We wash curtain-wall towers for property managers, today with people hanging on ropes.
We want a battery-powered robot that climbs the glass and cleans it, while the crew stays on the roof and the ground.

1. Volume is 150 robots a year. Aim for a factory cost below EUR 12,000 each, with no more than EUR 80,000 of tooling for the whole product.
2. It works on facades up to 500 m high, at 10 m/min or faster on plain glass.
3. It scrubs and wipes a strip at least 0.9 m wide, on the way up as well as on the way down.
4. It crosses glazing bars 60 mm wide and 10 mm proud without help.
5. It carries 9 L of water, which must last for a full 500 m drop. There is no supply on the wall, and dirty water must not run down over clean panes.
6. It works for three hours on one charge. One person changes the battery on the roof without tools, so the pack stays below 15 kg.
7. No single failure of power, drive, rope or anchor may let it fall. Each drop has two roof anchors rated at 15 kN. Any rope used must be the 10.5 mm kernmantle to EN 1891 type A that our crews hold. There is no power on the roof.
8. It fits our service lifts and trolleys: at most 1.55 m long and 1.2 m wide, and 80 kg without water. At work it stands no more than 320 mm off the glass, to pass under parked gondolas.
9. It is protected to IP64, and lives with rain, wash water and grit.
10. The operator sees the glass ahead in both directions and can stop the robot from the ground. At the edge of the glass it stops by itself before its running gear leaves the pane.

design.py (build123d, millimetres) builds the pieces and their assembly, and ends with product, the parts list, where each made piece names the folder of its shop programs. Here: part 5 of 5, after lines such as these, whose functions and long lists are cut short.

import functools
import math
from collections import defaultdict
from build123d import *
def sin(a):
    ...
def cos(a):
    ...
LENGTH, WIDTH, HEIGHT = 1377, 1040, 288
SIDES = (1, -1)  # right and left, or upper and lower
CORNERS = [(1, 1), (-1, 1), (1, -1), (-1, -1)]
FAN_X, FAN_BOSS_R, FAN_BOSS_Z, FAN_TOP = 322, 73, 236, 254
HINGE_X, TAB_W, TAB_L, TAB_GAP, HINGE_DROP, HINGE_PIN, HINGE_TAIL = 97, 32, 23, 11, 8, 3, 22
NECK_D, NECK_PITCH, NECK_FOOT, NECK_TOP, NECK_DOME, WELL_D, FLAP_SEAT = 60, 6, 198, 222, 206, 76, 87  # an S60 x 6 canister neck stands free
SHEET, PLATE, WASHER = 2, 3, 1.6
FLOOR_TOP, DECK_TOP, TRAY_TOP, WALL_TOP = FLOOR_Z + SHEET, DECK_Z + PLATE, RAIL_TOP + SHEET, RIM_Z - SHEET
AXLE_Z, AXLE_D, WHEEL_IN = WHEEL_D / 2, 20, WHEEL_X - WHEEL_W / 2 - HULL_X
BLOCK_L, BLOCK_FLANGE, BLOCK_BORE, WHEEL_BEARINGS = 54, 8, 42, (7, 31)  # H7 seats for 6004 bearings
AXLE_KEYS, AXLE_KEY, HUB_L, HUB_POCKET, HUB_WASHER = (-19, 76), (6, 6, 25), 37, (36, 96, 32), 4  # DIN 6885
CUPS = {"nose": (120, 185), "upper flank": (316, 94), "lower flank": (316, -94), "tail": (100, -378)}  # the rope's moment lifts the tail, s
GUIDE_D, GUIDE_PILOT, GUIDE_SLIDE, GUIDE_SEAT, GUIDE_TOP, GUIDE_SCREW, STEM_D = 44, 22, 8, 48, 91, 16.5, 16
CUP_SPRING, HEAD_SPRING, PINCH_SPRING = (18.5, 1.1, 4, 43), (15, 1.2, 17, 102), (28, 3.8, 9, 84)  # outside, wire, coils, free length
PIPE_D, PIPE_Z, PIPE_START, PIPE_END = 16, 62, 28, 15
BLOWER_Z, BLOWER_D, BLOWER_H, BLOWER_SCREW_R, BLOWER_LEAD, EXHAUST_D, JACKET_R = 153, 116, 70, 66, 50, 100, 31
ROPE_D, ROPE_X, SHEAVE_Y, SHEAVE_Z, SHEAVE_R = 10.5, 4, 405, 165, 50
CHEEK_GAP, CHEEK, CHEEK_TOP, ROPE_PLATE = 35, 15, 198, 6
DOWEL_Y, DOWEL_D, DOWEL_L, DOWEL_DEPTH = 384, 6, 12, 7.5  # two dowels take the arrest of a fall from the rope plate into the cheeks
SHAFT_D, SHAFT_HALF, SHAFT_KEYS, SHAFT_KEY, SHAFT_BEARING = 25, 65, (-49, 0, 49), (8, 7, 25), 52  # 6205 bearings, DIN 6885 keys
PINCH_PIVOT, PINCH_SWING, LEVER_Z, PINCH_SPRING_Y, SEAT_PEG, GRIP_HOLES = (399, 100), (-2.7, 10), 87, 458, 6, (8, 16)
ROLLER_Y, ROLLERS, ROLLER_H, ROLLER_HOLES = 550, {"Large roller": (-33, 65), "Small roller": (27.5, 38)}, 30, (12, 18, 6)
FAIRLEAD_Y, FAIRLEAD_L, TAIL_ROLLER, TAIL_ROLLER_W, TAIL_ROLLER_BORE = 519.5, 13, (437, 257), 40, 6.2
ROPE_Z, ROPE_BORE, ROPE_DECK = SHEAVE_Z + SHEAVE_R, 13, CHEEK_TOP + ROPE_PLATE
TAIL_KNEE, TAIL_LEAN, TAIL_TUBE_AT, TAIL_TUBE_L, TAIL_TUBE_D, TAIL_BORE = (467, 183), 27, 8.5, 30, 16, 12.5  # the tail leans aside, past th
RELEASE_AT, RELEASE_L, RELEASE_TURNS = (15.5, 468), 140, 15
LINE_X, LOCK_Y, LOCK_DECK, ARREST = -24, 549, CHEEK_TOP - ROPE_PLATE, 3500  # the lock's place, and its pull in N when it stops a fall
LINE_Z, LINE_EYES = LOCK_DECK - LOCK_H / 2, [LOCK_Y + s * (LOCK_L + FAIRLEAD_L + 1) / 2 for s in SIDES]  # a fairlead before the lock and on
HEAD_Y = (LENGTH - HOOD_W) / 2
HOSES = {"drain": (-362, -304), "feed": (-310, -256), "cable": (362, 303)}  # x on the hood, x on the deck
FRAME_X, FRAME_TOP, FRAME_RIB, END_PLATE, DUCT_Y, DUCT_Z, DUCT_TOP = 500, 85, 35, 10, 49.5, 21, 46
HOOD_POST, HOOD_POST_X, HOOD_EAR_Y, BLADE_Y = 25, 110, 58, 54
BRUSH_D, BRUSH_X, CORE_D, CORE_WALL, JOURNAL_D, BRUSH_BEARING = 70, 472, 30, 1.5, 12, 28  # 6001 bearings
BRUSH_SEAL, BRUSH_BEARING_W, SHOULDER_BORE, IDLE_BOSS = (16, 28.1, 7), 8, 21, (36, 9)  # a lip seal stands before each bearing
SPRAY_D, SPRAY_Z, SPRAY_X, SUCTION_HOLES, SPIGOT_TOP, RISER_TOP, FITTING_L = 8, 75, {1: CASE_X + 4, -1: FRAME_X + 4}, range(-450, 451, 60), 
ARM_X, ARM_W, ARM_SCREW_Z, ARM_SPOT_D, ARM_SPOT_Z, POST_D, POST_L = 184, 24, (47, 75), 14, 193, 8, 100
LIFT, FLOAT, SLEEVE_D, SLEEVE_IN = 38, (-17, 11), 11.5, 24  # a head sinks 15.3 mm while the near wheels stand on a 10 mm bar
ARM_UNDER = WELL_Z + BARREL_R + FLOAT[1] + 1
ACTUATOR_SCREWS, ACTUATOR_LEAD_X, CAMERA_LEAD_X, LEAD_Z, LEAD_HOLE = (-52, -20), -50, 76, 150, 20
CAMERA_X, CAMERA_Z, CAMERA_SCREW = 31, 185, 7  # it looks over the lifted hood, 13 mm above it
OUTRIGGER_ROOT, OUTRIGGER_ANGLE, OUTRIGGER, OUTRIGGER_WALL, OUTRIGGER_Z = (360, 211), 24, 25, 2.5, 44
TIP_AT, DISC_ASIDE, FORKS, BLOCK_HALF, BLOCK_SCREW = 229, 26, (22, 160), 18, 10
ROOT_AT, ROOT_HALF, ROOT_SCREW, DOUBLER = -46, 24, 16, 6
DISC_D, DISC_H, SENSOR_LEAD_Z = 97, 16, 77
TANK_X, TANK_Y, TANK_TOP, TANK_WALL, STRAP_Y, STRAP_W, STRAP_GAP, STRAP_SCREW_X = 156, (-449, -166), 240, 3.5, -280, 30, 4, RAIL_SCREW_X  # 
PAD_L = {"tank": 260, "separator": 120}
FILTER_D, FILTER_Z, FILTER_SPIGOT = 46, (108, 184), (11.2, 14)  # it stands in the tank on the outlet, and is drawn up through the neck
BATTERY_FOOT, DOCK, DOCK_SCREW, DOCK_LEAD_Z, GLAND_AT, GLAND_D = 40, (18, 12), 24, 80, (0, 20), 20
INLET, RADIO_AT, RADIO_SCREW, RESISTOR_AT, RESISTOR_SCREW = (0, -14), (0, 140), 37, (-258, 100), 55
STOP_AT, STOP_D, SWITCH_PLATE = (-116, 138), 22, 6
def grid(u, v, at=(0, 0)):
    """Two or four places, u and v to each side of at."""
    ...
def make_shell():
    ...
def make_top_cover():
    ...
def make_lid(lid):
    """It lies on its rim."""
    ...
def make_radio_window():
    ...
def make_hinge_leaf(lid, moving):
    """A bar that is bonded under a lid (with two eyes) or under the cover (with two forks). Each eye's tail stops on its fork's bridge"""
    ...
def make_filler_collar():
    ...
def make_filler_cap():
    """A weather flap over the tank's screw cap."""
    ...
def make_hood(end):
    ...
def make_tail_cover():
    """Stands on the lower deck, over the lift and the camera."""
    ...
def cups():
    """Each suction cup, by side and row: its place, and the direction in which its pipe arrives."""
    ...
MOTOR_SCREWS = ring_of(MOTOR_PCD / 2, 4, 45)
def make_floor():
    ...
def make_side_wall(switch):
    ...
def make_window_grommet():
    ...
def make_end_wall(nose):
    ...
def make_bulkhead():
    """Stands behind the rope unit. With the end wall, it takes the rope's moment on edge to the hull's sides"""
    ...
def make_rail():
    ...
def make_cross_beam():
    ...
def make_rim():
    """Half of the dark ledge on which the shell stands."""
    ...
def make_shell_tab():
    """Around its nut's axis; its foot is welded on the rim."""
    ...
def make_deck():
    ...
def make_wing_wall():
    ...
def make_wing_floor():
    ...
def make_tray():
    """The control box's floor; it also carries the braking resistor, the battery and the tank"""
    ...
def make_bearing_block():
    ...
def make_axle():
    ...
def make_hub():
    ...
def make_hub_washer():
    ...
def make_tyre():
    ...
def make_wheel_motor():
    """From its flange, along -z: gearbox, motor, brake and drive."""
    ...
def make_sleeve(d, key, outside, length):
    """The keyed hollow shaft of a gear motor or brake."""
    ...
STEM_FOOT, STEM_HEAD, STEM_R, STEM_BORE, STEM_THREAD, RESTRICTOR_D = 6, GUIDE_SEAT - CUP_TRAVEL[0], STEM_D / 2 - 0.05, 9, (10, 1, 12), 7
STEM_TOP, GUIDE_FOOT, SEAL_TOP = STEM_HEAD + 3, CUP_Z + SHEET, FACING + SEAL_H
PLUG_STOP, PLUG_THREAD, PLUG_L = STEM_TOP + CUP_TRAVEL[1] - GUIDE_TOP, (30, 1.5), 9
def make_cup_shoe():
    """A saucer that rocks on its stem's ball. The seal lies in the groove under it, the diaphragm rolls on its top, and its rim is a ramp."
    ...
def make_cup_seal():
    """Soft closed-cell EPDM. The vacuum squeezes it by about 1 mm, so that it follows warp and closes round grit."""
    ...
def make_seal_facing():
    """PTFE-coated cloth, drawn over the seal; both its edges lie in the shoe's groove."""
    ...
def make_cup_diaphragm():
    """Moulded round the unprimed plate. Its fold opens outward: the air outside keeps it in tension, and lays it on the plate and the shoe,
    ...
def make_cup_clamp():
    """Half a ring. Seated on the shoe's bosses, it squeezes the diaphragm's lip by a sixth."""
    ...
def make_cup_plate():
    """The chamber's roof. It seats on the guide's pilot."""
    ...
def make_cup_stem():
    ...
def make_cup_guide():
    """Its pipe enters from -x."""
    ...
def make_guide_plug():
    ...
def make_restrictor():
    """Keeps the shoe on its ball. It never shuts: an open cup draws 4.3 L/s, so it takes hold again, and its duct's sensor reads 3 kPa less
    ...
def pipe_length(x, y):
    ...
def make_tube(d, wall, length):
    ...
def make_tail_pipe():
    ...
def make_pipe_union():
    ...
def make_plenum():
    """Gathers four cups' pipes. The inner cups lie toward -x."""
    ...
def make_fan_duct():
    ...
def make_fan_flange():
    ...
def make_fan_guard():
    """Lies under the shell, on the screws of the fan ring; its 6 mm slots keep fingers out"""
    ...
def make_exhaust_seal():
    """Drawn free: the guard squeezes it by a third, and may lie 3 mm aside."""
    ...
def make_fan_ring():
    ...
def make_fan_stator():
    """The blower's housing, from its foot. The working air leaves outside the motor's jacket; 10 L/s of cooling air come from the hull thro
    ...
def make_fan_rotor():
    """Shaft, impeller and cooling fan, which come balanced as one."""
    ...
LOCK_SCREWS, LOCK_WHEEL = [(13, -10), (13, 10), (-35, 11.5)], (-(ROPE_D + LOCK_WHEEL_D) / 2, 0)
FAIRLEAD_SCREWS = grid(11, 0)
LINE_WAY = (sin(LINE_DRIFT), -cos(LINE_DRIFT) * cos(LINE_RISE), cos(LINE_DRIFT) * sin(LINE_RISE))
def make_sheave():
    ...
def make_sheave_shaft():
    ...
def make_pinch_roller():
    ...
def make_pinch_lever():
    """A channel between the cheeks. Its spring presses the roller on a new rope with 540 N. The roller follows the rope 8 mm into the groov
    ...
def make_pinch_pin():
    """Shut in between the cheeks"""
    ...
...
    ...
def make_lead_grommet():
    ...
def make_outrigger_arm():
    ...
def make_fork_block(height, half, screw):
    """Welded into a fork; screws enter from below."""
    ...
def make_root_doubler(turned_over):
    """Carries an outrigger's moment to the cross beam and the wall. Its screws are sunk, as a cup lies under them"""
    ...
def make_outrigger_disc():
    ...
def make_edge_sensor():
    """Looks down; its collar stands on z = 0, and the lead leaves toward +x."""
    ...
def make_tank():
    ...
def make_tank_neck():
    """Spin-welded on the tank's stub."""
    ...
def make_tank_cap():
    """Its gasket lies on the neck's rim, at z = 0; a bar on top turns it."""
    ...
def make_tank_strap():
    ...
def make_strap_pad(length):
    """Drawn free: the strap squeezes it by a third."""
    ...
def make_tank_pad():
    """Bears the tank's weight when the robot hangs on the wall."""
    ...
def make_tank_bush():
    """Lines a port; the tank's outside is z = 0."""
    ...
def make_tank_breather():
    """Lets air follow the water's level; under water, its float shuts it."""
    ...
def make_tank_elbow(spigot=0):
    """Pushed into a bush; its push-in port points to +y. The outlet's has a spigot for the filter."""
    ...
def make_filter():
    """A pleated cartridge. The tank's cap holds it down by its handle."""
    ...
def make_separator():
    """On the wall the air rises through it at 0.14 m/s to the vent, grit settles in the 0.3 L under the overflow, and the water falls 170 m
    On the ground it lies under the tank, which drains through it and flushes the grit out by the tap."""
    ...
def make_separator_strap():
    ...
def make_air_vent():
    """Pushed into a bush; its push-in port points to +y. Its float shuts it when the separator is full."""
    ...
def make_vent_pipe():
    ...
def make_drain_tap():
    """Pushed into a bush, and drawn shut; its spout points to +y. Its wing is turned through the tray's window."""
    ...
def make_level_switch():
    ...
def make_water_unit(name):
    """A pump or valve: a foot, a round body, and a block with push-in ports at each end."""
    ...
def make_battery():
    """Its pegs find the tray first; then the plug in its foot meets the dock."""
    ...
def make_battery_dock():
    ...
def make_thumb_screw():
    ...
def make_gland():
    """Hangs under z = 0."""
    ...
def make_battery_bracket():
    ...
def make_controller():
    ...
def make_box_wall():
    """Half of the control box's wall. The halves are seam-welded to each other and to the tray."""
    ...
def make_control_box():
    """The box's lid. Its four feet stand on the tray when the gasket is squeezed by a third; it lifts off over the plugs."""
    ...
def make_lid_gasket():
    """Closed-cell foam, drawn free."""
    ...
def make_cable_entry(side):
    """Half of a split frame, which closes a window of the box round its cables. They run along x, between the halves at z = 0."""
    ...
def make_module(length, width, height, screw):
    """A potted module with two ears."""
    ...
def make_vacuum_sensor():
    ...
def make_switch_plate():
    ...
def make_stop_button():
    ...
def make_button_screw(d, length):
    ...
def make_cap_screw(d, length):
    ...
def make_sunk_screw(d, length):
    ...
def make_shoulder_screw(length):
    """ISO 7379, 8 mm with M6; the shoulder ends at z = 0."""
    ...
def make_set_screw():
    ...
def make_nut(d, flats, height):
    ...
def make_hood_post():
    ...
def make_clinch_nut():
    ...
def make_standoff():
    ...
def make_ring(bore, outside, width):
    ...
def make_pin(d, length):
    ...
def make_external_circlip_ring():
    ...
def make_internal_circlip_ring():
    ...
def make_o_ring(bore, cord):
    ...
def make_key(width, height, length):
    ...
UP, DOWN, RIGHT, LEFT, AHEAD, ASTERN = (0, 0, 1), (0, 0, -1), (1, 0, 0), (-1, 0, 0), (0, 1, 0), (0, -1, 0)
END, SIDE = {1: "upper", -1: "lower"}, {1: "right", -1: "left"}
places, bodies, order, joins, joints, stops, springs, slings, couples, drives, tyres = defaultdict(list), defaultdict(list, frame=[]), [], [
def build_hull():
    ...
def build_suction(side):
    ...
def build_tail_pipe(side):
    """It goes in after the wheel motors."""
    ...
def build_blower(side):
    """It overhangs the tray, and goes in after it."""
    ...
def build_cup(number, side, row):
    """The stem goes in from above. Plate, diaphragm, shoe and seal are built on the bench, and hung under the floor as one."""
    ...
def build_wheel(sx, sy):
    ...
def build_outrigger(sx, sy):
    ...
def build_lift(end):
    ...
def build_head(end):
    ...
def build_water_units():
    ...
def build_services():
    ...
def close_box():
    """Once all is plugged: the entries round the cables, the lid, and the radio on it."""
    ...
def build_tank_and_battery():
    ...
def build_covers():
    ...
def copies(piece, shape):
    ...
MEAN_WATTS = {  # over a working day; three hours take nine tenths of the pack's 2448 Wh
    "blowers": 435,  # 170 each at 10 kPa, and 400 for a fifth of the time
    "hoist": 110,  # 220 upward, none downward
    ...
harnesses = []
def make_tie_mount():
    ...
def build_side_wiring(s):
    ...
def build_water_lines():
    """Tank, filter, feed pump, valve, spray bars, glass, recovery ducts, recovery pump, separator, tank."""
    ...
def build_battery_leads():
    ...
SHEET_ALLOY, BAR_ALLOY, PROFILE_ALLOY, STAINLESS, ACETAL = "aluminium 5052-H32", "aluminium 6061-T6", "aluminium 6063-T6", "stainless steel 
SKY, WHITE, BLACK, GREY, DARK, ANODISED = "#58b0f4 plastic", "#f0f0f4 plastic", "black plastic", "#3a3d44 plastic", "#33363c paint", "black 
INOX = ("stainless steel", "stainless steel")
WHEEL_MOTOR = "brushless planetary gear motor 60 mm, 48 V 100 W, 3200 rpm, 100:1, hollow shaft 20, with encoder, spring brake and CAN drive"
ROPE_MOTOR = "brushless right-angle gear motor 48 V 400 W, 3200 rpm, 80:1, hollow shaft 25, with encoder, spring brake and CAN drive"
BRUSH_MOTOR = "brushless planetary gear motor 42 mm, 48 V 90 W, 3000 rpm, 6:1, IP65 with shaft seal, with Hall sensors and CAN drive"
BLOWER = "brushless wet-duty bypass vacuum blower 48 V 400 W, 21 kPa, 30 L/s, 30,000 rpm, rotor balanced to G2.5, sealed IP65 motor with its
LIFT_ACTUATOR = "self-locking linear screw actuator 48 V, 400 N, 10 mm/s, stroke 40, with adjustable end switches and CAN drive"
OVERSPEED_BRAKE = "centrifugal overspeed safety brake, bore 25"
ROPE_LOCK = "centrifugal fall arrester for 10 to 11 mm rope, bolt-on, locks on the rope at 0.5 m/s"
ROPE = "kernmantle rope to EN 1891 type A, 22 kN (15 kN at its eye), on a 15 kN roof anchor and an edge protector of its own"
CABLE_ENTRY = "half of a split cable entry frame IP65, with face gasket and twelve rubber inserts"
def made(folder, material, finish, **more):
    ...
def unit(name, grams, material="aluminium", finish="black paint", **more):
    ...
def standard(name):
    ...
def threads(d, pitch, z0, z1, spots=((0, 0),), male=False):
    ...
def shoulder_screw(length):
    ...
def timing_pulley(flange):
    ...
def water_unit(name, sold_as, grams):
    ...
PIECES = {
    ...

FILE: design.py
    "Core plug": made("core_plug", BAR_ALLOY, "aluminium"),
    "Drive journal": made("drive_journal", STAINLESS, "stainless steel"),
    "Idle journal": made("idle_journal", STAINLESS, "stainless steel"),
    "Spray bar": made("spray_bar", "stainless steel 304", "stainless steel"),
    "Bar plug": made("bar_plug", "stainless steel 304", "stainless steel"),
    "Spray riser": made("spray_riser", STAINLESS, "stainless steel"),
    "Drain yoke": made("drain_yoke", "PA12", BLACK),
    "Motor bracket": made("motor_bracket", SHEET_ALLOY, "aluminium"),
    "Motor plate": made("motor_plate", SHEET_ALLOY, "aluminium"),
    "Belt case": made("belt_case", ACETAL, BLACK),
    "Outrigger arm": made("outrigger_arm", BAR_ALLOY, DARK),
    "Root block": made("root_block", BAR_ALLOY, DARK),
    "Tip block": made("tip_block", BAR_ALLOY, DARK),
    "Outrigger disc": made("outrigger_disc", ACETAL, GREY),
    "Head spring": made("head_spring", "stainless steel 304", "stainless steel"),
    "Fan guard": made("fan_guard", SHEET_ALLOY, ANODISED),
    "Pinch lever": made("pinch_lever", "stainless steel 304", "stainless steel"),
    "Pinch pin": made("pinch_pin", STAINLESS, "stainless steel"),
    "Spring seat": made("spring_seat", ACETAL, BLACK),
    "Pinch spring": made("pinch_spring", "stainless steel 304", "stainless steel"),
    "Post sleeve": made("post_sleeve", ACETAL, BLACK),
    "End seal": made("end_seal", "rubber EPDM", "black rubber"),
    "Seal strip": made("seal_strip", SHEET_ALLOY, ANODISED),
    "Strap pad": made("strap_pad", "foam", "black foam"),
    "Root doubler": made("root_doubler", SHEET_ALLOY, DARK),
    "Mirrored doubler": made("mirrored_doubler", SHEET_ALLOY, DARK),
    "Wheel motor": unit(WHEEL_MOTOR, 1250, threads=threads(5, 0.8, 0, -12, MOTOR_SCREWS)),
    "Wheel motor output": unit(WHEEL_MOTOR, 150, "steel", "steel"),
    "Rope motor": unit(ROPE_MOTOR, 2600),
    "Rope motor output": unit(ROPE_MOTOR, 165, "steel", "steel"),
    "Overspeed brake": unit(OVERSPEED_BRAKE, 420),
    "Overspeed brake hub": unit(OVERSPEED_BRAKE, 150, "steel", "steel"),
    "Rope lock": unit(ROPE_LOCK, 120, finish="aluminium", threads=threads(6, 1, 0, 13, LOCK_SCREWS)),
    "Rope lock wheel": unit(ROPE_LOCK, 60, *INOX),
    "Fairlead": unit("polished bullseye fairlead, 13 mm eye", 45, *INOX, threads=threads(4, 0.7, 0, 8, FAIRLEAD_SCREWS)),
    "Release screw": unit("star grip screw 25, M6 x 140, rounded tip", 50, *INOX, threads=threads(6, 1, 3, RELEASE_L, male=True)),
    "Fan stator": unit(BLOWER, 560, "PA6", BLACK),
    "Fan rotor": unit(BLOWER, 110, finish="aluminium"),
    "Brush motor": unit(BRUSH_MOTOR, 680, threads=threads(4, 0.7, 0, -10, BRUSH_MOTOR_SCREWS)),
    "Brush motor shaft": unit(BRUSH_MOTOR, 35, "steel", "steel"),
    "Lift actuator": unit(LIFT_ACTUATOR, 190, threads=threads(4, 0.7, 0, 9, [(x, 0) for x in ACTUATOR_SCREWS])),
    "Lift actuator rod": unit(LIFT_ACTUATOR, 25, "stainless steel", "stainless steel", threads=threads(6, 1, 0, 16)),
    "Pulley": timing_pulley("opposite the hub"),
    "Brush pulley": timing_pulley("at the hub"),
    "Brush seal": unit("rotary shaft seal 16 x 28 x 7, type AS, stainless spring", 4, "rubber NBR", "black rubber"),
    "Belt": unit("timing belt HTD 5M, 9 wide, endless, 260 long", 10, "rubber", "black rubber"),
    "Bristle sleeve": unit(f"soft nylon bristle brush sleeve {BRUSH_D} x {CORE_D} x {CORE_L}", 366, "nylon bristles", WHITE),
    "Restrictor": unit(f"vacuum flow restrictor M10x1, {RESTRICTOR_D} mm bore, with strainer", 3, finish="aluminium", threads=threads(*STEM_THREAD[:2], 0, 9, male=True)),
    "Pipe union": unit("straight push-in union for 16 mm tube", 14, "PBT", BLACK),
    "Recovery pump": water_unit("Recovery pump", "twin-head diaphragm waste-water pump 48 V 30 W, 2 x 20 L/min of air, duckbill valves for 2 mm solids, push-in ports", 560),
    "Feed pump": water_unit("Feed pump", "diaphragm water pump 48 V 20 W, 2 L/min, 3 bar at most, push-in ports", 380),
    "Filter": unit("pleated in-tank filter cartridge 46 x 76, 20 micron, washable, with O-ring socket and handle", 45, "PP", WHITE),
    "Air vent": unit("float air vent, 9 mm bore, barbed stem, push-in port for 12 mm tube", 18, "PP", BLACK),
    "Drain tap": unit("quarter-turn drain tap with spout, 9 mm bore, barbed stem", 18, "PP", BLACK),
    "Outlet elbow": unit("tank elbow, barbed stem with filter spigot, push-in port for 12 mm PU tube", 11, "PP", BLACK),
    "Spray valve": water_unit("Spray valve", "3/2-way solenoid water valve 48 V 5 W, push-in ports", 140),
    "Tank elbow": unit("tank elbow, barbed stem, push-in port for 12 mm PU tube", 10, "PP", BLACK),
    "Tank cap": unit("canister screw cap S60 x 6 (DIN 61) with EPDM gasket", 24, "PP", BLACK, threads=threads(NECK_D, NECK_PITCH, -16, 0)),
    "Tank neck": unit("spin-weld tank neck S60 x 6 (DIN 61)", 25, "HDPE", WHITE, threads=threads(NECK_D, NECK_PITCH, NECK_TOP, NECK_FOOT + 3, male=True)),
    "Hose fitting": unit("push-in fitting M10x1 with sealing ring, for 10 mm PU tube, 10 bar", 20, "brass", "nickel", threads=threads(*RISER_THREAD[:2], 0, -7, male=True)),
    "Level switch": unit("optical level switch 24 V, push-in, 16 mm hole", 12, "PC", BLACK),
    "Battery": unit("lithium battery pack 48 V 51 Ah with BMS protection, thermistor, 50 A fuse, precharge, main switch and blind-mate plug", 13500),
    "Battery dock": unit("floating blind-mate battery socket 60 V 60 A, IP65 when mated, AWG10 leads", 55, "PA6", BLACK),
    "Thumb screw": unit("captive knurled thumb screw M4 x 10", 8, *INOX, threads=threads(4, 0.7, 0, -10, male=True)),
    "Braking resistor": unit("aluminium-housed braking resistor 15 ohm 150 W, IP65", 200, finish="aluminium"),
    "Right cable entry": unit(f"{CABLE_ENTRY}, right set", 42, "PA6", BLACK),
    "Left cable entry": unit(f"{CABLE_ENTRY}, left set", 42, "PA6", BLACK),
    "Gland": unit("cable gland M20x1.5, IP68, with an insert for two wires", 11, "PA6", GREY, threads=threads(GLAND_D, 1.5, 0, 8, male=True)),
    "Gland nut": unit("gland lock nut M20x1.5", 2, "PA6", GREY, threads=threads(GLAND_D, 1.5, 0, 4)),
    "Radio": unit("radio and video link 2.4 GHz, 24 V 6 W, two camera inputs, CAN", 140),
    "Camera": unit("sealed camera module 5 V 1 W", 35, threads=threads(4, 0.7, 0, 9, grid(CAMERA_SCREW, 0))),
    "Edge sensor": unit("ultrasonic distance sensor M12x1, 24 V, angled lead", 30, "stainless steel", "stainless steel", threads=threads(12, 1, 0, -DISC_H, male=True)),
    "Vacuum sensor": unit("vacuum sensor 0 to -100 kPa, 24 V, 10 mm plug-in stem", 12, "PBT", BLACK),
    "Stop button": unit("latching stop button 22 mm, flat head, IP65, 2 NC, 24 V 3 A", 45, "PA6", "#7a1512 plastic", threads=threads(STOP_D, 1, 0, -22, male=True)),
    "Stop button nut": unit("panel nut M22x1", 5, "brass", "nickel", threads=threads(STOP_D, 1, 0, 3)),
    "Grommet": unit("rubber sleeve grommet, 30 mm hole, 24 mm bore", 11, "rubber EPDM", "black rubber"),
    "Axle seal": unit("rotary shaft seal 25 x 42 x 7, type A", 9, "rubber NBR", "black rubber"),
    "Bore circlip": unit("bore circlip DIN 472 42 x 1.75, groove 44.5 x 1.85", 5.4, "spring steel", "blackened steel", flexible=True),
    "Shaft circlip": unit("shaft circlip DIN 471 20 x 1.2, groove 19 x 1.3", 1.3, "spring steel", "blackened steel", flexible=True),
    "Key 6x6": unit("parallel key DIN6885 A 6 x 6 x 25", 6.7, *INOX),
    "Key 8x7": unit("parallel key DIN6885 A 8 x 7 x 25", 10, *INOX),
    "Washer M6": standard("ISO7089 M6"),
    "Head post": shoulder_screw(POST_L),
    "Pinch axle": shoulder_screw(CHEEK_GAP + CHEEK),
    "Roller axle": shoulder_screw(ROLLER_H),
    "Hood post": unit("hexagon standoff M4 x 25, male and female", 8, *INOX, threads=threads(4, 0.7, 0, -7, male=True) + threads(4, 0.7, HOOD_POST, HOOD_POST - 10)),
    "Bearing 6004 inner ring": standard("BEARING 6004"),
    "Bearing 6004 outer ring": standard("BEARING 6004"),
    "Bearing 6001 inner ring": standard("BEARING 6001"),  # 2RS: a rubber seal on each side
    "Bearing 6001 outer ring": standard("BEARING 6001"),
    "Bearing 6205 inner ring": standard("BEARING 6205"),
    "Bearing 6205 outer ring": standard("BEARING 6205"),
    "Button screw M3x8": standard("ISO7380 M3x8"),
    "Button screw M4x10": standard("ISO7380 M4x10"),
    "Button screw M4x12": standard("ISO7380 M4x12"),
    "Button screw M4x16": standard("ISO7380 M4x16"),
    "Button screw M4x20": standard("ISO7380 M4x20"),
    "Button screw M6x16": standard("ISO7380 M6x16"),
    "Button screw M6x20": standard("ISO7380 M6x20"),
    "Button screw M6x30": standard("ISO7380 M6x30"),
    "Button screw M8x16": standard("ISO7380 M8x16"),
    "Button screw M8x20": standard("ISO7380 M8x20"),
    "Cap screw M5x20": standard("ISO4762 M5x20"),
    "Cap screw M6x45": standard("ISO4762 M6x45"),
    "Cap screw M6x80": standard("ISO4762 M6x80"),
    "Sunk screw M3x6": standard("ISO10642 M3x6"),
    "Sunk screw M4x12": standard("ISO10642 M4x12"),
    "Sunk screw M6x16": standard("ISO10642 M6x16"),
    "Sunk screw M6x20": standard("ISO10642 M6x20"),
    "Set screw": standard("ISO4026 M4x6"),
    "Nut M6": standard("ISO4032 M6"),
    "Nut M4": standard("ISO4032 M4"),
    "Clinch nut": standard("CLINCH M4"),
    "Board standoff": standard("STANDOFF M3x16"),
    "Hinge pin": standard("ISO2338 3x30"),
    "Cap pin": standard("ISO2338 3x50"),
    "Tail pin": standard("ISO2338 6x50"),
    "Plate dowel": standard("ISO2338 6x12"),
    "Lid magnet": {"bought": "MAGNET 8x3"},
    "Catch magnet": {"bought": "MAGNET 15x3"},
    "Cap seal": {"bought": "ORING 83.5x2"},
    "Tie mount": unit("self-adhesive cable tie mount 19 x 19", 0.7, "PA6", BLACK),
    "Lead grommet": unit("rubber grommet for a 20 mm hole, 20 x 15, 2 mm panel", 1.8, "rubber", "black rubber", flexible=True),
    "Tank bush": unit("top-hat tank grommet, 16 mm hole, 12 mm bore", 1.5, "rubber EPDM", "black rubber"),
    "Tank breather": unit("push-in tank breather with float valve and 0.05 bar relief, barbed", 6, "PP", BLACK),
    "Window grommet": unit("rubber edge grommet for a 40 x 56 opening, 2 mm panel", 3, "rubber EPDM", "black rubber", flexible=True),
}


HANGING = [([-26, 340, 312], [-0.12, -1, 0.1]), ([-110, -100, 330], [-0.2, -1, 0.03]), ([-270, -LENGTH / 2, 350], [-0.27, -1, 0.03])]  # the rope's tail over the cover
ROPE_TOP = 860


def rope():
    """In through rollers and eye, round the sheave, out through the guide and over its roller, and down over the cover."""
    y, z = TAIL_ROLLER
    wrap = [([ROPE_X, *on_sheave(SHEAVE_R, a)], [0, -sin(a), cos(a)]) for a in range(90, 316, 45)]
    guided = [([ROPE_X, *on_sheave(SHEAVE_R + 5, 0)], [0, sin(30), cos(30)]), *[(list(on_tail(along)), TAIL_WAY) for along in (4, TAIL_TUBE_L - 4)]]
    tail = [([-14, y + 7, z + 11], [0, -0.8, 0.6]), *HANGING]
    return [["frame", at, list(along)] for at, along in [([ROPE_X, ROPE_TOP, ROPE_Z], ASTERN), ([ROPE_X, ROLLER_Y, ROPE_Z], ASTERN), *wrap, *guided, *tail]]


def safety_line():
    """In through fairlead, lock and fairlead, up to the tail roller, and down over the cover behind the rope's tail"""
    y, z = TAIL_ROLLER
    through = [([LINE_X, at, LINE_Z], ASTERN) for at in (ROPE_TOP, *LINE_EYES)]
    rising = [(list(on_line(at)), LINE_WAY) for at in (LINE_Z + 5, z + 8)]
    tail = [([ROPE_X, y, z + 13], [0, -1, 0.25]), *[([u, v + 9, w - 13], along) for (u, v, w), along in HANGING]]
    return [["frame", at, list(along)] for at, along in [*through, *rising, *tail]]


def flows():
    """Air from a cup to its fan; water from the riser to a jet, and from a blade to the drain hose."""
    return [
        *[{"of": "air", "in": [*CUPS[row], STEM_FOOT], "out": [FAN_X, 0, BLOWER_Z], "bore": 6} for row in ("nose", "tail")],
        {"of": "water", "bar": 3, "in": [HOSES["feed"][0], HEAD_Y, RISER_TOP + FITTING_L - 1], "out": [0, HEAD_Y, SPRAY_Z - SPRAY_D / 2 + 0.5]},
        {"of": "water", "in": list(suction_plane().from_local_coords((SUCTION_HOLES[2], 0, 2)) + (0, HEAD_Y, 0)), "out": [HOSES["drain"][0], HEAD_Y, SPIGOT_TOP - 1]},
    ]


def stroke(roll, turns, seconds, **more):
    spin = {f"{END[s]} brush motor": 360 * turns for s in SIDES} | {f"{SIDE[s]} fan": -720 * turns for s in SIDES}
    return {"move": {"roll": roll, "sheave": round(math.degrees(roll / SHEAVE_R)), **spin}, "seconds": seconds, "steady": True, **more}


if __name__ == "__main__":
    build_hull()
    for side in SIDES:
        build_suction(side)
    for corner in CORNERS:
        build_wheel(*corner)
        build_outrigger(*corner)
    for side in SIDES:
        build_tail_pipe(side)
    for end in SIDES:
        build_lift(end)
        build_head(end)
    build_water_units()
    for number, cup in enumerate(cups(), 1):
        build_cup(number, *cup)
    build_water_lines()
    build_services()
    build_battery_leads()
    for side in SIDES:
        build_blower(side)
        build_side_wiring(side)
    close_box()
    build_tank_and_battery()
    build_covers()

    assembly = Compound(children=[
        *copies("Floor", make_floor()),  # Floor
        *copies("Cross beam", make_cross_beam()),  # Cross beam
        *copies("Upper end wall", make_end_wall(True)),  # Upper end wall
        *copies("Lower end wall", make_end_wall(False)),  # Lower end wall
        *copies("Bulkhead", make_bulkhead()),  # Bulkhead
        *copies("Rail", make_rail()),  # Rail
        *copies("Right wall", make_side_wall(True)),  # Right wall
        *copies("Left wall", make_side_wall(False)),  # Left wall
        *copies("Deck", make_deck()),  # Deck
        *copies("Wing wall", make_wing_wall()),  # Wing wall
        *copies("Wing floor", make_wing_floor()),  # Wing floor
        *copies("Rim", make_rim()),  # Rim
        *copies("Shell tab", make_shell_tab()),  # Shell tab
        *copies("Tray", make_tray()),  # Tray
        *copies("Battery bracket", make_battery_bracket()),  # Battery bracket
        *copies("Control box", make_control_box()),  # Control box
        *copies("Box wall", make_box_wall()),  # Box wall
        *copies("Tank strap", make_tank_strap()),  # Tank strap
        *copies("Switch plate", make_switch_plate()),  # Switch plate
        *copies("Lid gasket", make_lid_gasket()),  # Lid gasket
        *copies("Tank pad", make_tank_pad()),  # Tank pad
        *copies("Controller", make_controller()),  # Controller
        *copies("Tank", make_tank()),  # Tank
        *copies("Separator", make_separator()),  # Separator
        *copies("Separator strap", make_separator_strap()),  # Separator strap
        *copies("Separator pad", make_strap_pad(PAD_L["separator"])),  # Separator pad
        *copies("Vent pipe", make_vent_pipe()),  # Vent pipe
        *copies("Shell", make_shell()),  # Shell
        *copies("Top cover", make_top_cover()),  # Top cover
        *copies("Nose lid", make_lid("nose lid")),  # Nose lid
        *copies("Hatch", make_lid("hatch")),  # Hatch
        *copies("Radio window", make_radio_window()),  # Radio window
        *copies("Nose hinge forks", make_hinge_leaf("nose lid", False)),  # Nose hinge forks
        *copies("Nose hinge eyes", make_hinge_leaf("nose lid", True)),  # Nose hinge eyes
        *copies("Hatch hinge forks", make_hinge_leaf("hatch", False)),  # Hatch hinge forks
        *copies("Hatch hinge eyes", make_hinge_leaf("hatch", True)),  # Hatch hinge eyes
        *copies("Filler collar", make_filler_collar()),  # Filler collar
        *copies("Filler cap", make_filler_cap()),  # Filler cap
        *copies("Tail cover", make_tail_cover()),  # Tail cover
        *copies("Upper hood", make_hood(1)),  # Upper hood
        *copies("Lower hood", make_hood(-1)),  # Lower hood
        *copies("Bearing block", make_bearing_block()),  # Bearing block
        *copies("Axle", make_axle()),  # Axle
        *copies("Hub", make_hub()),  # Hub
        *copies("Hub washer", make_hub_washer()),  # Hub washer
        *copies("Tyre", make_tyre()),  # Tyre
        *copies("Cup shoe", make_cup_shoe()),  # Cup shoe
        *copies("Cup seal", make_cup_seal()),  # Cup seal
        *copies("Seal facing", make_seal_facing()),  # Seal facing
        *copies("Cup clamp", make_cup_clamp()),  # Cup clamp
        *copies("Cup diaphragm", make_cup_diaphragm()),  # Cup diaphragm
        *copies("Cup plate", make_cup_plate()),  # Cup plate
        *copies("Cup stem", make_cup_stem()),  # Cup stem
        *copies("Cup guide", make_cup_guide()),  # Cup guide
        *copies("Guide plug", make_guide_plug()),  # Guide plug
        *copies("Cup spring", make_tube(*CUP_SPRING[:2], GUIDE_TOP - PLUG_L - STEM_TOP)),  # Cup spring
        *copies("Short pipe", make_tube(PIPE_D, 1, pipe_length(*CUPS["upper flank"]))),  # Short pipe
        *copies("Long pipe", make_tube(PIPE_D, 1, pipe_length(*CUPS["nose"]))),  # Long pipe
        *copies("Tail pipe", make_tail_pipe()),  # Tail pipe
        *copies("Plenum", make_plenum()),  # Plenum
        *copies("Fan duct", make_fan_duct()),  # Fan duct
        *copies("Fan flange", make_fan_flange()),  # Fan flange
        *copies("Exhaust seal", make_exhaust_seal()),  # Exhaust seal
        *copies("Fan ring", make_fan_ring()),  # Fan ring
        *copies("Sheave", make_sheave()),  # Sheave
        *copies("Sheave shaft", make_sheave_shaft()),  # Sheave shaft
        *copies("Pinch roller", make_pinch_roller()),  # Pinch roller
        *copies("Right cheek", make_cheek(1)),  # Right cheek
        *copies("Left cheek", make_cheek(-1)),  # Left cheek
        *copies("Rope plate", make_rope_plate()),  # Rope plate
        *copies("Lock plate", make_lock_plate()),  # Lock plate
        *copies("Rope guide", make_rope_guide()),  # Rope guide
        *copies("Stripper", make_stripper()),  # Stripper
        *copies("Tail tube", make_tail_tube()),  # Tail tube
        *copies("Roller ear", make_roller_ear()),  # Roller ear
        *copies("Rope shroud", make_rope_shroud()),  # Rope shroud
        *copies("Large roller", make_roller("Large roller")),  # Large roller
        *copies("Small roller", make_roller("Small roller")),  # Small roller
        *copies("Tail roller", make_tail_roller()),  # Tail roller
        *copies("Guide rod", make_guide_rod()),  # Guide rod
        *copies("Guide bush", make_guide_bush()),  # Guide bush
        *copies("Carriage", make_carriage()),  # Carriage
        *copies("Head arm", make_head_arm()),  # Head arm
        *copies("Head frame", make_head_frame()),  # Head frame
        *copies("Squeegee", make_squeegee()),  # Squeegee
        *copies("End plate", make_end_plate(True)),  # End plate
        *copies("Idle end plate", make_end_plate(False)),  # Idle end plate
        *copies("Brush core", make_tube(CORE_D, CORE_WALL, CORE_L)),  # Brush core
        *copies("Core plug", make_core_plug()),  # Core plug
        *copies("Drive journal", make_journal(True)),  # Drive journal
        *copies("Idle journal", make_journal(False)),  # Idle journal
        *copies("Spray bar", make_spray_bar()),  # Spray bar
        *copies("Bar plug", make_bar_plug()),  # Bar plug
        *copies("Spray riser", make_spray_riser()),  # Spray riser
        *copies("Drain yoke", make_drain_yoke()),  # Drain yoke
        *copies("Motor bracket", make_motor_bracket()),  # Motor bracket
        *copies("Motor plate", make_motor_plate()),  # Motor plate
        *copies("Belt case", make_belt_case()),  # Belt case
        *copies("Outrigger arm", make_outrigger_arm()),  # Outrigger arm
        *copies("Root block", make_fork_block(OUTRIGGER_Z + OUTRIGGER - FLOOR_TOP - DOUBLER, ROOT_HALF, ROOT_SCREW)),  # Root block
        *copies("Tip block", make_fork_block(OUTRIGGER, BLOCK_HALF, BLOCK_SCREW)),  # Tip block
        *copies("Outrigger disc", make_outrigger_disc()),  # Outrigger disc
        *copies("Head spring", make_tube(*HEAD_SPRING[:2], ARM_UNDER - SHEET - FRAME_TOP)),  # Head spring
        *copies("Fan guard", make_fan_guard()),  # Fan guard
        *copies("Pinch lever", make_pinch_lever()),  # Pinch lever
        *copies("Pinch pin", make_pinch_pin()),  # Pinch pin
        *copies("Spring seat", make_spring_seat()),  # Spring seat
        *copies("Pinch spring", make_tube(*PINCH_SPRING[:2], LEVER_Z - FLOOR_TOP - 2 * SHEET)),  # Pinch spring
        *copies("Post sleeve", make_post_sleeve()),  # Post sleeve
        *copies("End seal", make_end_seal()),  # End seal
        *copies("Seal strip", make_seal_strip()),  # Seal strip
        *copies("Strap pad", make_strap_pad(PAD_L["tank"])),  # Strap pad
        *copies("Root doubler", make_root_doubler(False)),  # Root doubler
        *copies("Mirrored doubler", make_root_doubler(True)),  # Mirrored doubler
        *copies("Wheel motor", make_wheel_motor()),  # Wheel motor
        *copies("Wheel motor output", make_sleeve(AXLE_D, AXLE_KEY, 32, 41)),  # Wheel motor output
        *copies("Rope motor", make_rope_motor()),  # Rope motor
        *copies("Rope motor output", make_sleeve(SHAFT_D, SHAFT_KEY, 38, 34)),  # Rope motor output
        *copies("Overspeed brake", make_overspeed_brake()),  # Overspeed brake
        *copies("Overspeed brake hub", make_sleeve(SHAFT_D, SHAFT_KEY, 38, 31)),  # Overspeed brake hub
        *copies("Rope lock", make_rope_lock()),  # Rope lock
        *copies("Rope lock wheel", make_lock_wheel()),  # Rope lock wheel
        *copies("Fairlead", make_fairlead()),  # Fairlead
        *copies("Release screw", make_release_screw()),  # Release screw
        *copies("Fan stator", make_fan_stator()),  # Fan stator
        *copies("Fan rotor", make_fan_rotor()),  # Fan rotor
        *copies("Brush motor", make_brush_motor()),  # Brush motor
        *copies("Brush motor shaft", make_brush_motor_shaft()),  # Brush motor shaft
        *copies("Lift actuator", make_lift_actuator()),  # Lift actuator
        *copies("Lift actuator rod", make_lift_rod()),  # Lift actuator rod
        *copies("Pulley", make_pulley(True)),  # Pulley
        *copies("Brush pulley", make_pulley(False)),  # Brush pulley
        *copies("Brush seal", make_ring(*BRUSH_SEAL)),  # Brush seal
        *copies("Belt", make_belt()),  # Belt
        *copies("Bristle sleeve", make_bristles()),  # Bristle sleeve
        *copies("Restrictor", make_restrictor()),  # Restrictor
        *copies("Pipe union", make_pipe_union()),  # Pipe union
        *copies("Recovery pump", make_water_unit("Recovery pump")),  # Recovery pump
        *copies("Feed pump", make_water_unit("Feed pump")),  # Feed pump
        *copies("Filter", make_filter()),  # Filter
        *copies("Air vent", make_air_vent()),  # Air vent

        *copies("Drain tap", make_drain_tap()),  # Drain tap
        *copies("Outlet elbow", make_tank_elbow(FILTER_SPIGOT[1])),  # Outlet elbow
        *copies("Spray valve", make_water_unit("Spray valve")),  # Spray valve
        *copies("Tank elbow", make_tank_elbow()),  # Tank elbow
        *copies("Tank cap", make_tank_cap()),  # Tank cap
        *copies("Tank neck", make_tank_neck()),  # Tank neck
        *copies("Hose fitting", make_hose_fitting()),  # Hose fitting
        *copies("Level switch", make_level_switch()),  # Level switch
        *copies("Battery", make_battery()),  # Battery
        *copies("Battery dock", make_battery_dock()),  # Battery dock
        *copies("Thumb screw", make_thumb_screw()),  # Thumb screw
        *copies("Braking resistor", make_module(46, 96, 26, RESISTOR_SCREW)),  # Braking resistor
        *copies("Right cable entry", make_cable_entry(1)),  # Right cable entry
        *copies("Left cable entry", make_cable_entry(-1)),  # Left cable entry
        *copies("Gland", make_gland()),  # Gland
        *copies("Gland nut", make_nut(GLAND_D, 24, 4)),  # Gland nut
        *copies("Radio", make_module(100, 60, 22, RADIO_SCREW)),  # Radio
        *copies("Camera", make_camera()),  # Camera
        *copies("Edge sensor", make_edge_sensor()),  # Edge sensor
        *copies("Vacuum sensor", make_vacuum_sensor()),  # Vacuum sensor
        *copies("Stop button", make_stop_button()),  # Stop button
        *copies("Stop button nut", make_nut(STOP_D, 26, 3)),  # Stop button nut
        *copies("Grommet", make_grommet()),  # Grommet
        *copies("Axle seal", make_ring(25, BLOCK_BORE, 7)),  # Axle seal
        *copies("Bore circlip", make_internal_circlip_ring()),  # Bore circlip
        *copies("Shaft circlip", make_external_circlip_ring()),  # Shaft circlip
        *copies("Key 6x6", make_key(*AXLE_KEY)),  # Key 6x6
        *copies("Key 8x7", make_key(*SHAFT_KEY)),  # Key 8x7
        *copies("Washer M6", make_tube(12, 2.8, WASHER)),  # Washer M6
        *copies("Head post", make_shoulder_screw(POST_L)),  # Head post
        *copies("Pinch axle", make_shoulder_screw(CHEEK_GAP + CHEEK)),  # Pinch axle
        *copies("Roller axle", make_shoulder_screw(ROLLER_H)),  # Roller axle
        *copies("Hood post", make_hood_post()),  # Hood post
        *copies("Bearing 6004 inner ring", make_ring(20, 27, 12)),  # Bearing 6004 inner ring
        *copies("Bearing 6004 outer ring", make_ring(27.6, 42, 12)),  # Bearing 6004 outer ring
        *copies("Bearing 6001 inner ring", make_ring(12, 17.1, 8)),  # Bearing 6001 inner ring
        *copies("Bearing 6001 outer ring", make_ring(17.7, 28, 8)),  # Bearing 6001 outer ring
        *copies("Bearing 6205 inner ring", make_ring(25, 33.6, 15)),  # Bearing 6205 inner ring
        *copies("Bearing 6205 outer ring", make_ring(34.2, 52, 15)),  # Bearing 6205 outer ring
        *copies("Button screw M3x8", make_button_screw(3, 8)),  # Button screw M3x8
        *copies("Button screw M4x10", make_button_screw(4, 10)),  # Button screw M4x10
        *copies("Button screw M4x12", make_button_screw(4, 12)),  # Button screw M4x12
        *copies("Button screw M4x16", make_button_screw(4, 16)),  # Button screw M4x16
        *copies("Button screw M4x20", make_button_screw(4, 20)),  # Button screw M4x20
        *copies("Button screw M6x16", make_button_screw(6, 16)),  # Button screw M6x16
        *copies("Button screw M6x20", make_button_screw(6, 20)),  # Button screw M6x20
        *copies("Button screw M6x30", make_button_screw(6, 30)),  # Button screw M6x30
        *copies("Button screw M8x16", make_button_screw(8, 16)),  # Button screw M8x16
        *copies("Button screw M8x20", make_button_screw(8, 20)),  # Button screw M8x20
        *copies("Cap screw M5x20", make_cap_screw(5, 20)),  # Cap screw M5x20
        *copies("Cap screw M6x45", make_cap_screw(6, 45)),  # Cap screw M6x45
        *copies("Cap screw M6x80", make_cap_screw(6, 80)),  # Cap screw M6x80
        *copies("Sunk screw M3x6", make_sunk_screw(3, 6)),  # Sunk screw M3x6
        *copies("Sunk screw M4x12", make_sunk_screw(4, 12)),  # Sunk screw M4x12
        *copies("Sunk screw M6x16", make_sunk_screw(6, 16)),  # Sunk screw M6x16
        *copies("Sunk screw M6x20", make_sunk_screw(6, 20)),  # Sunk screw M6x20
        *copies("Set screw", make_set_screw()),  # Set screw
        *copies("Nut M6", make_nut(6, 10, 5.2)),  # Nut M6
        *copies("Nut M4", make_nut(4, 7, 3.2)),  # Nut M4
        *copies("Clinch nut", make_clinch_nut()),  # Clinch nut
        *copies("Board standoff", make_standoff()),  # Board standoff
        *copies("Hinge pin", make_pin(HINGE_PIN, 30)),  # Hinge pin
        *copies("Cap pin", make_pin(HINGE_PIN, 50)),  # Cap pin
        *copies("Tail pin", make_pin(6, 50)),  # Tail pin
        *copies("Plate dowel", make_pin(DOWEL_D, DOWEL_L)),  # Plate dowel
        *copies("Lid magnet", make_pin(8, 3)),  # Lid magnet
        *copies("Catch magnet", make_pin(15, 3)),  # Catch magnet
        *copies("Cap seal", make_o_ring(FLAP_SEAT - 3.5, 2)),  # Cap seal
        *copies("Tie mount", make_tie_mount()),  # Tie mount
        *copies("Lead grommet", make_lead_grommet()),  # Lead grommet
        *copies("Tank bush", make_tank_bush()),  # Tank bush
        *copies("Tank breather", make_tank_breather()),  # Tank breather
        *copies("Window grommet", make_window_grommet()),  # Window grommet
    ])

    product = {
        "name": "Facade cleaning robot",
        "yearly": 150,
        "pieces": PIECES,
        "bodies": bodies,
        "joins": joins,
        "joints": joints,
        "stops": stops,
        "couples": couples,
        "springs": springs,
        "slings": slings,
        "followers": [{"joint": "pinch lever", "between": ["Pinch lever-1", "Release screw-1"], "pushed": True}],
        "drives": drives,
        "rolls": {"along": AHEAD, "wheels": tyres},
        "tools": [{"on": "Tank-1", "at": [0, sum(TANK_Y) / 2, (TRAY_TOP + TANK_TOP) / 2], "payload_kg": 9}],  # the water is its only payload
        "harnesses": harnesses,
        "cables": [  # both run through the robot and aren't fast to the frame
            {"name": name, "kind": ROPE, "d": ROPE_D, "finish": "#d8d4cc fabric", "through": through} for name, through in (("climbing rope", rope()), ("safety line", safety_line()))
        ],
        "order": order,
        "show": [
            {"move": {"upper lift": LIFT}, "seconds": 0.6},
            stroke(400, 4, 2),
            {"move": {"upper lift": 0, "lower lift": LIFT}, "seconds": 0.8},
            stroke(0, 8, 2),
            {"move": {"lower lift": 0}, "seconds": 0.6},
        ],
        "spec": {"size": [None, LENGTH, HEIGHT], "grams": 67000, "volts": 48, "watts": sum(MEAN_WATTS.values()), "ip": 64, "run_hours": 3, "flows": flows(), "loads": [{"on": "Rope lock-1", "newtons": ARREST, "way": AHEAD}]},
    }
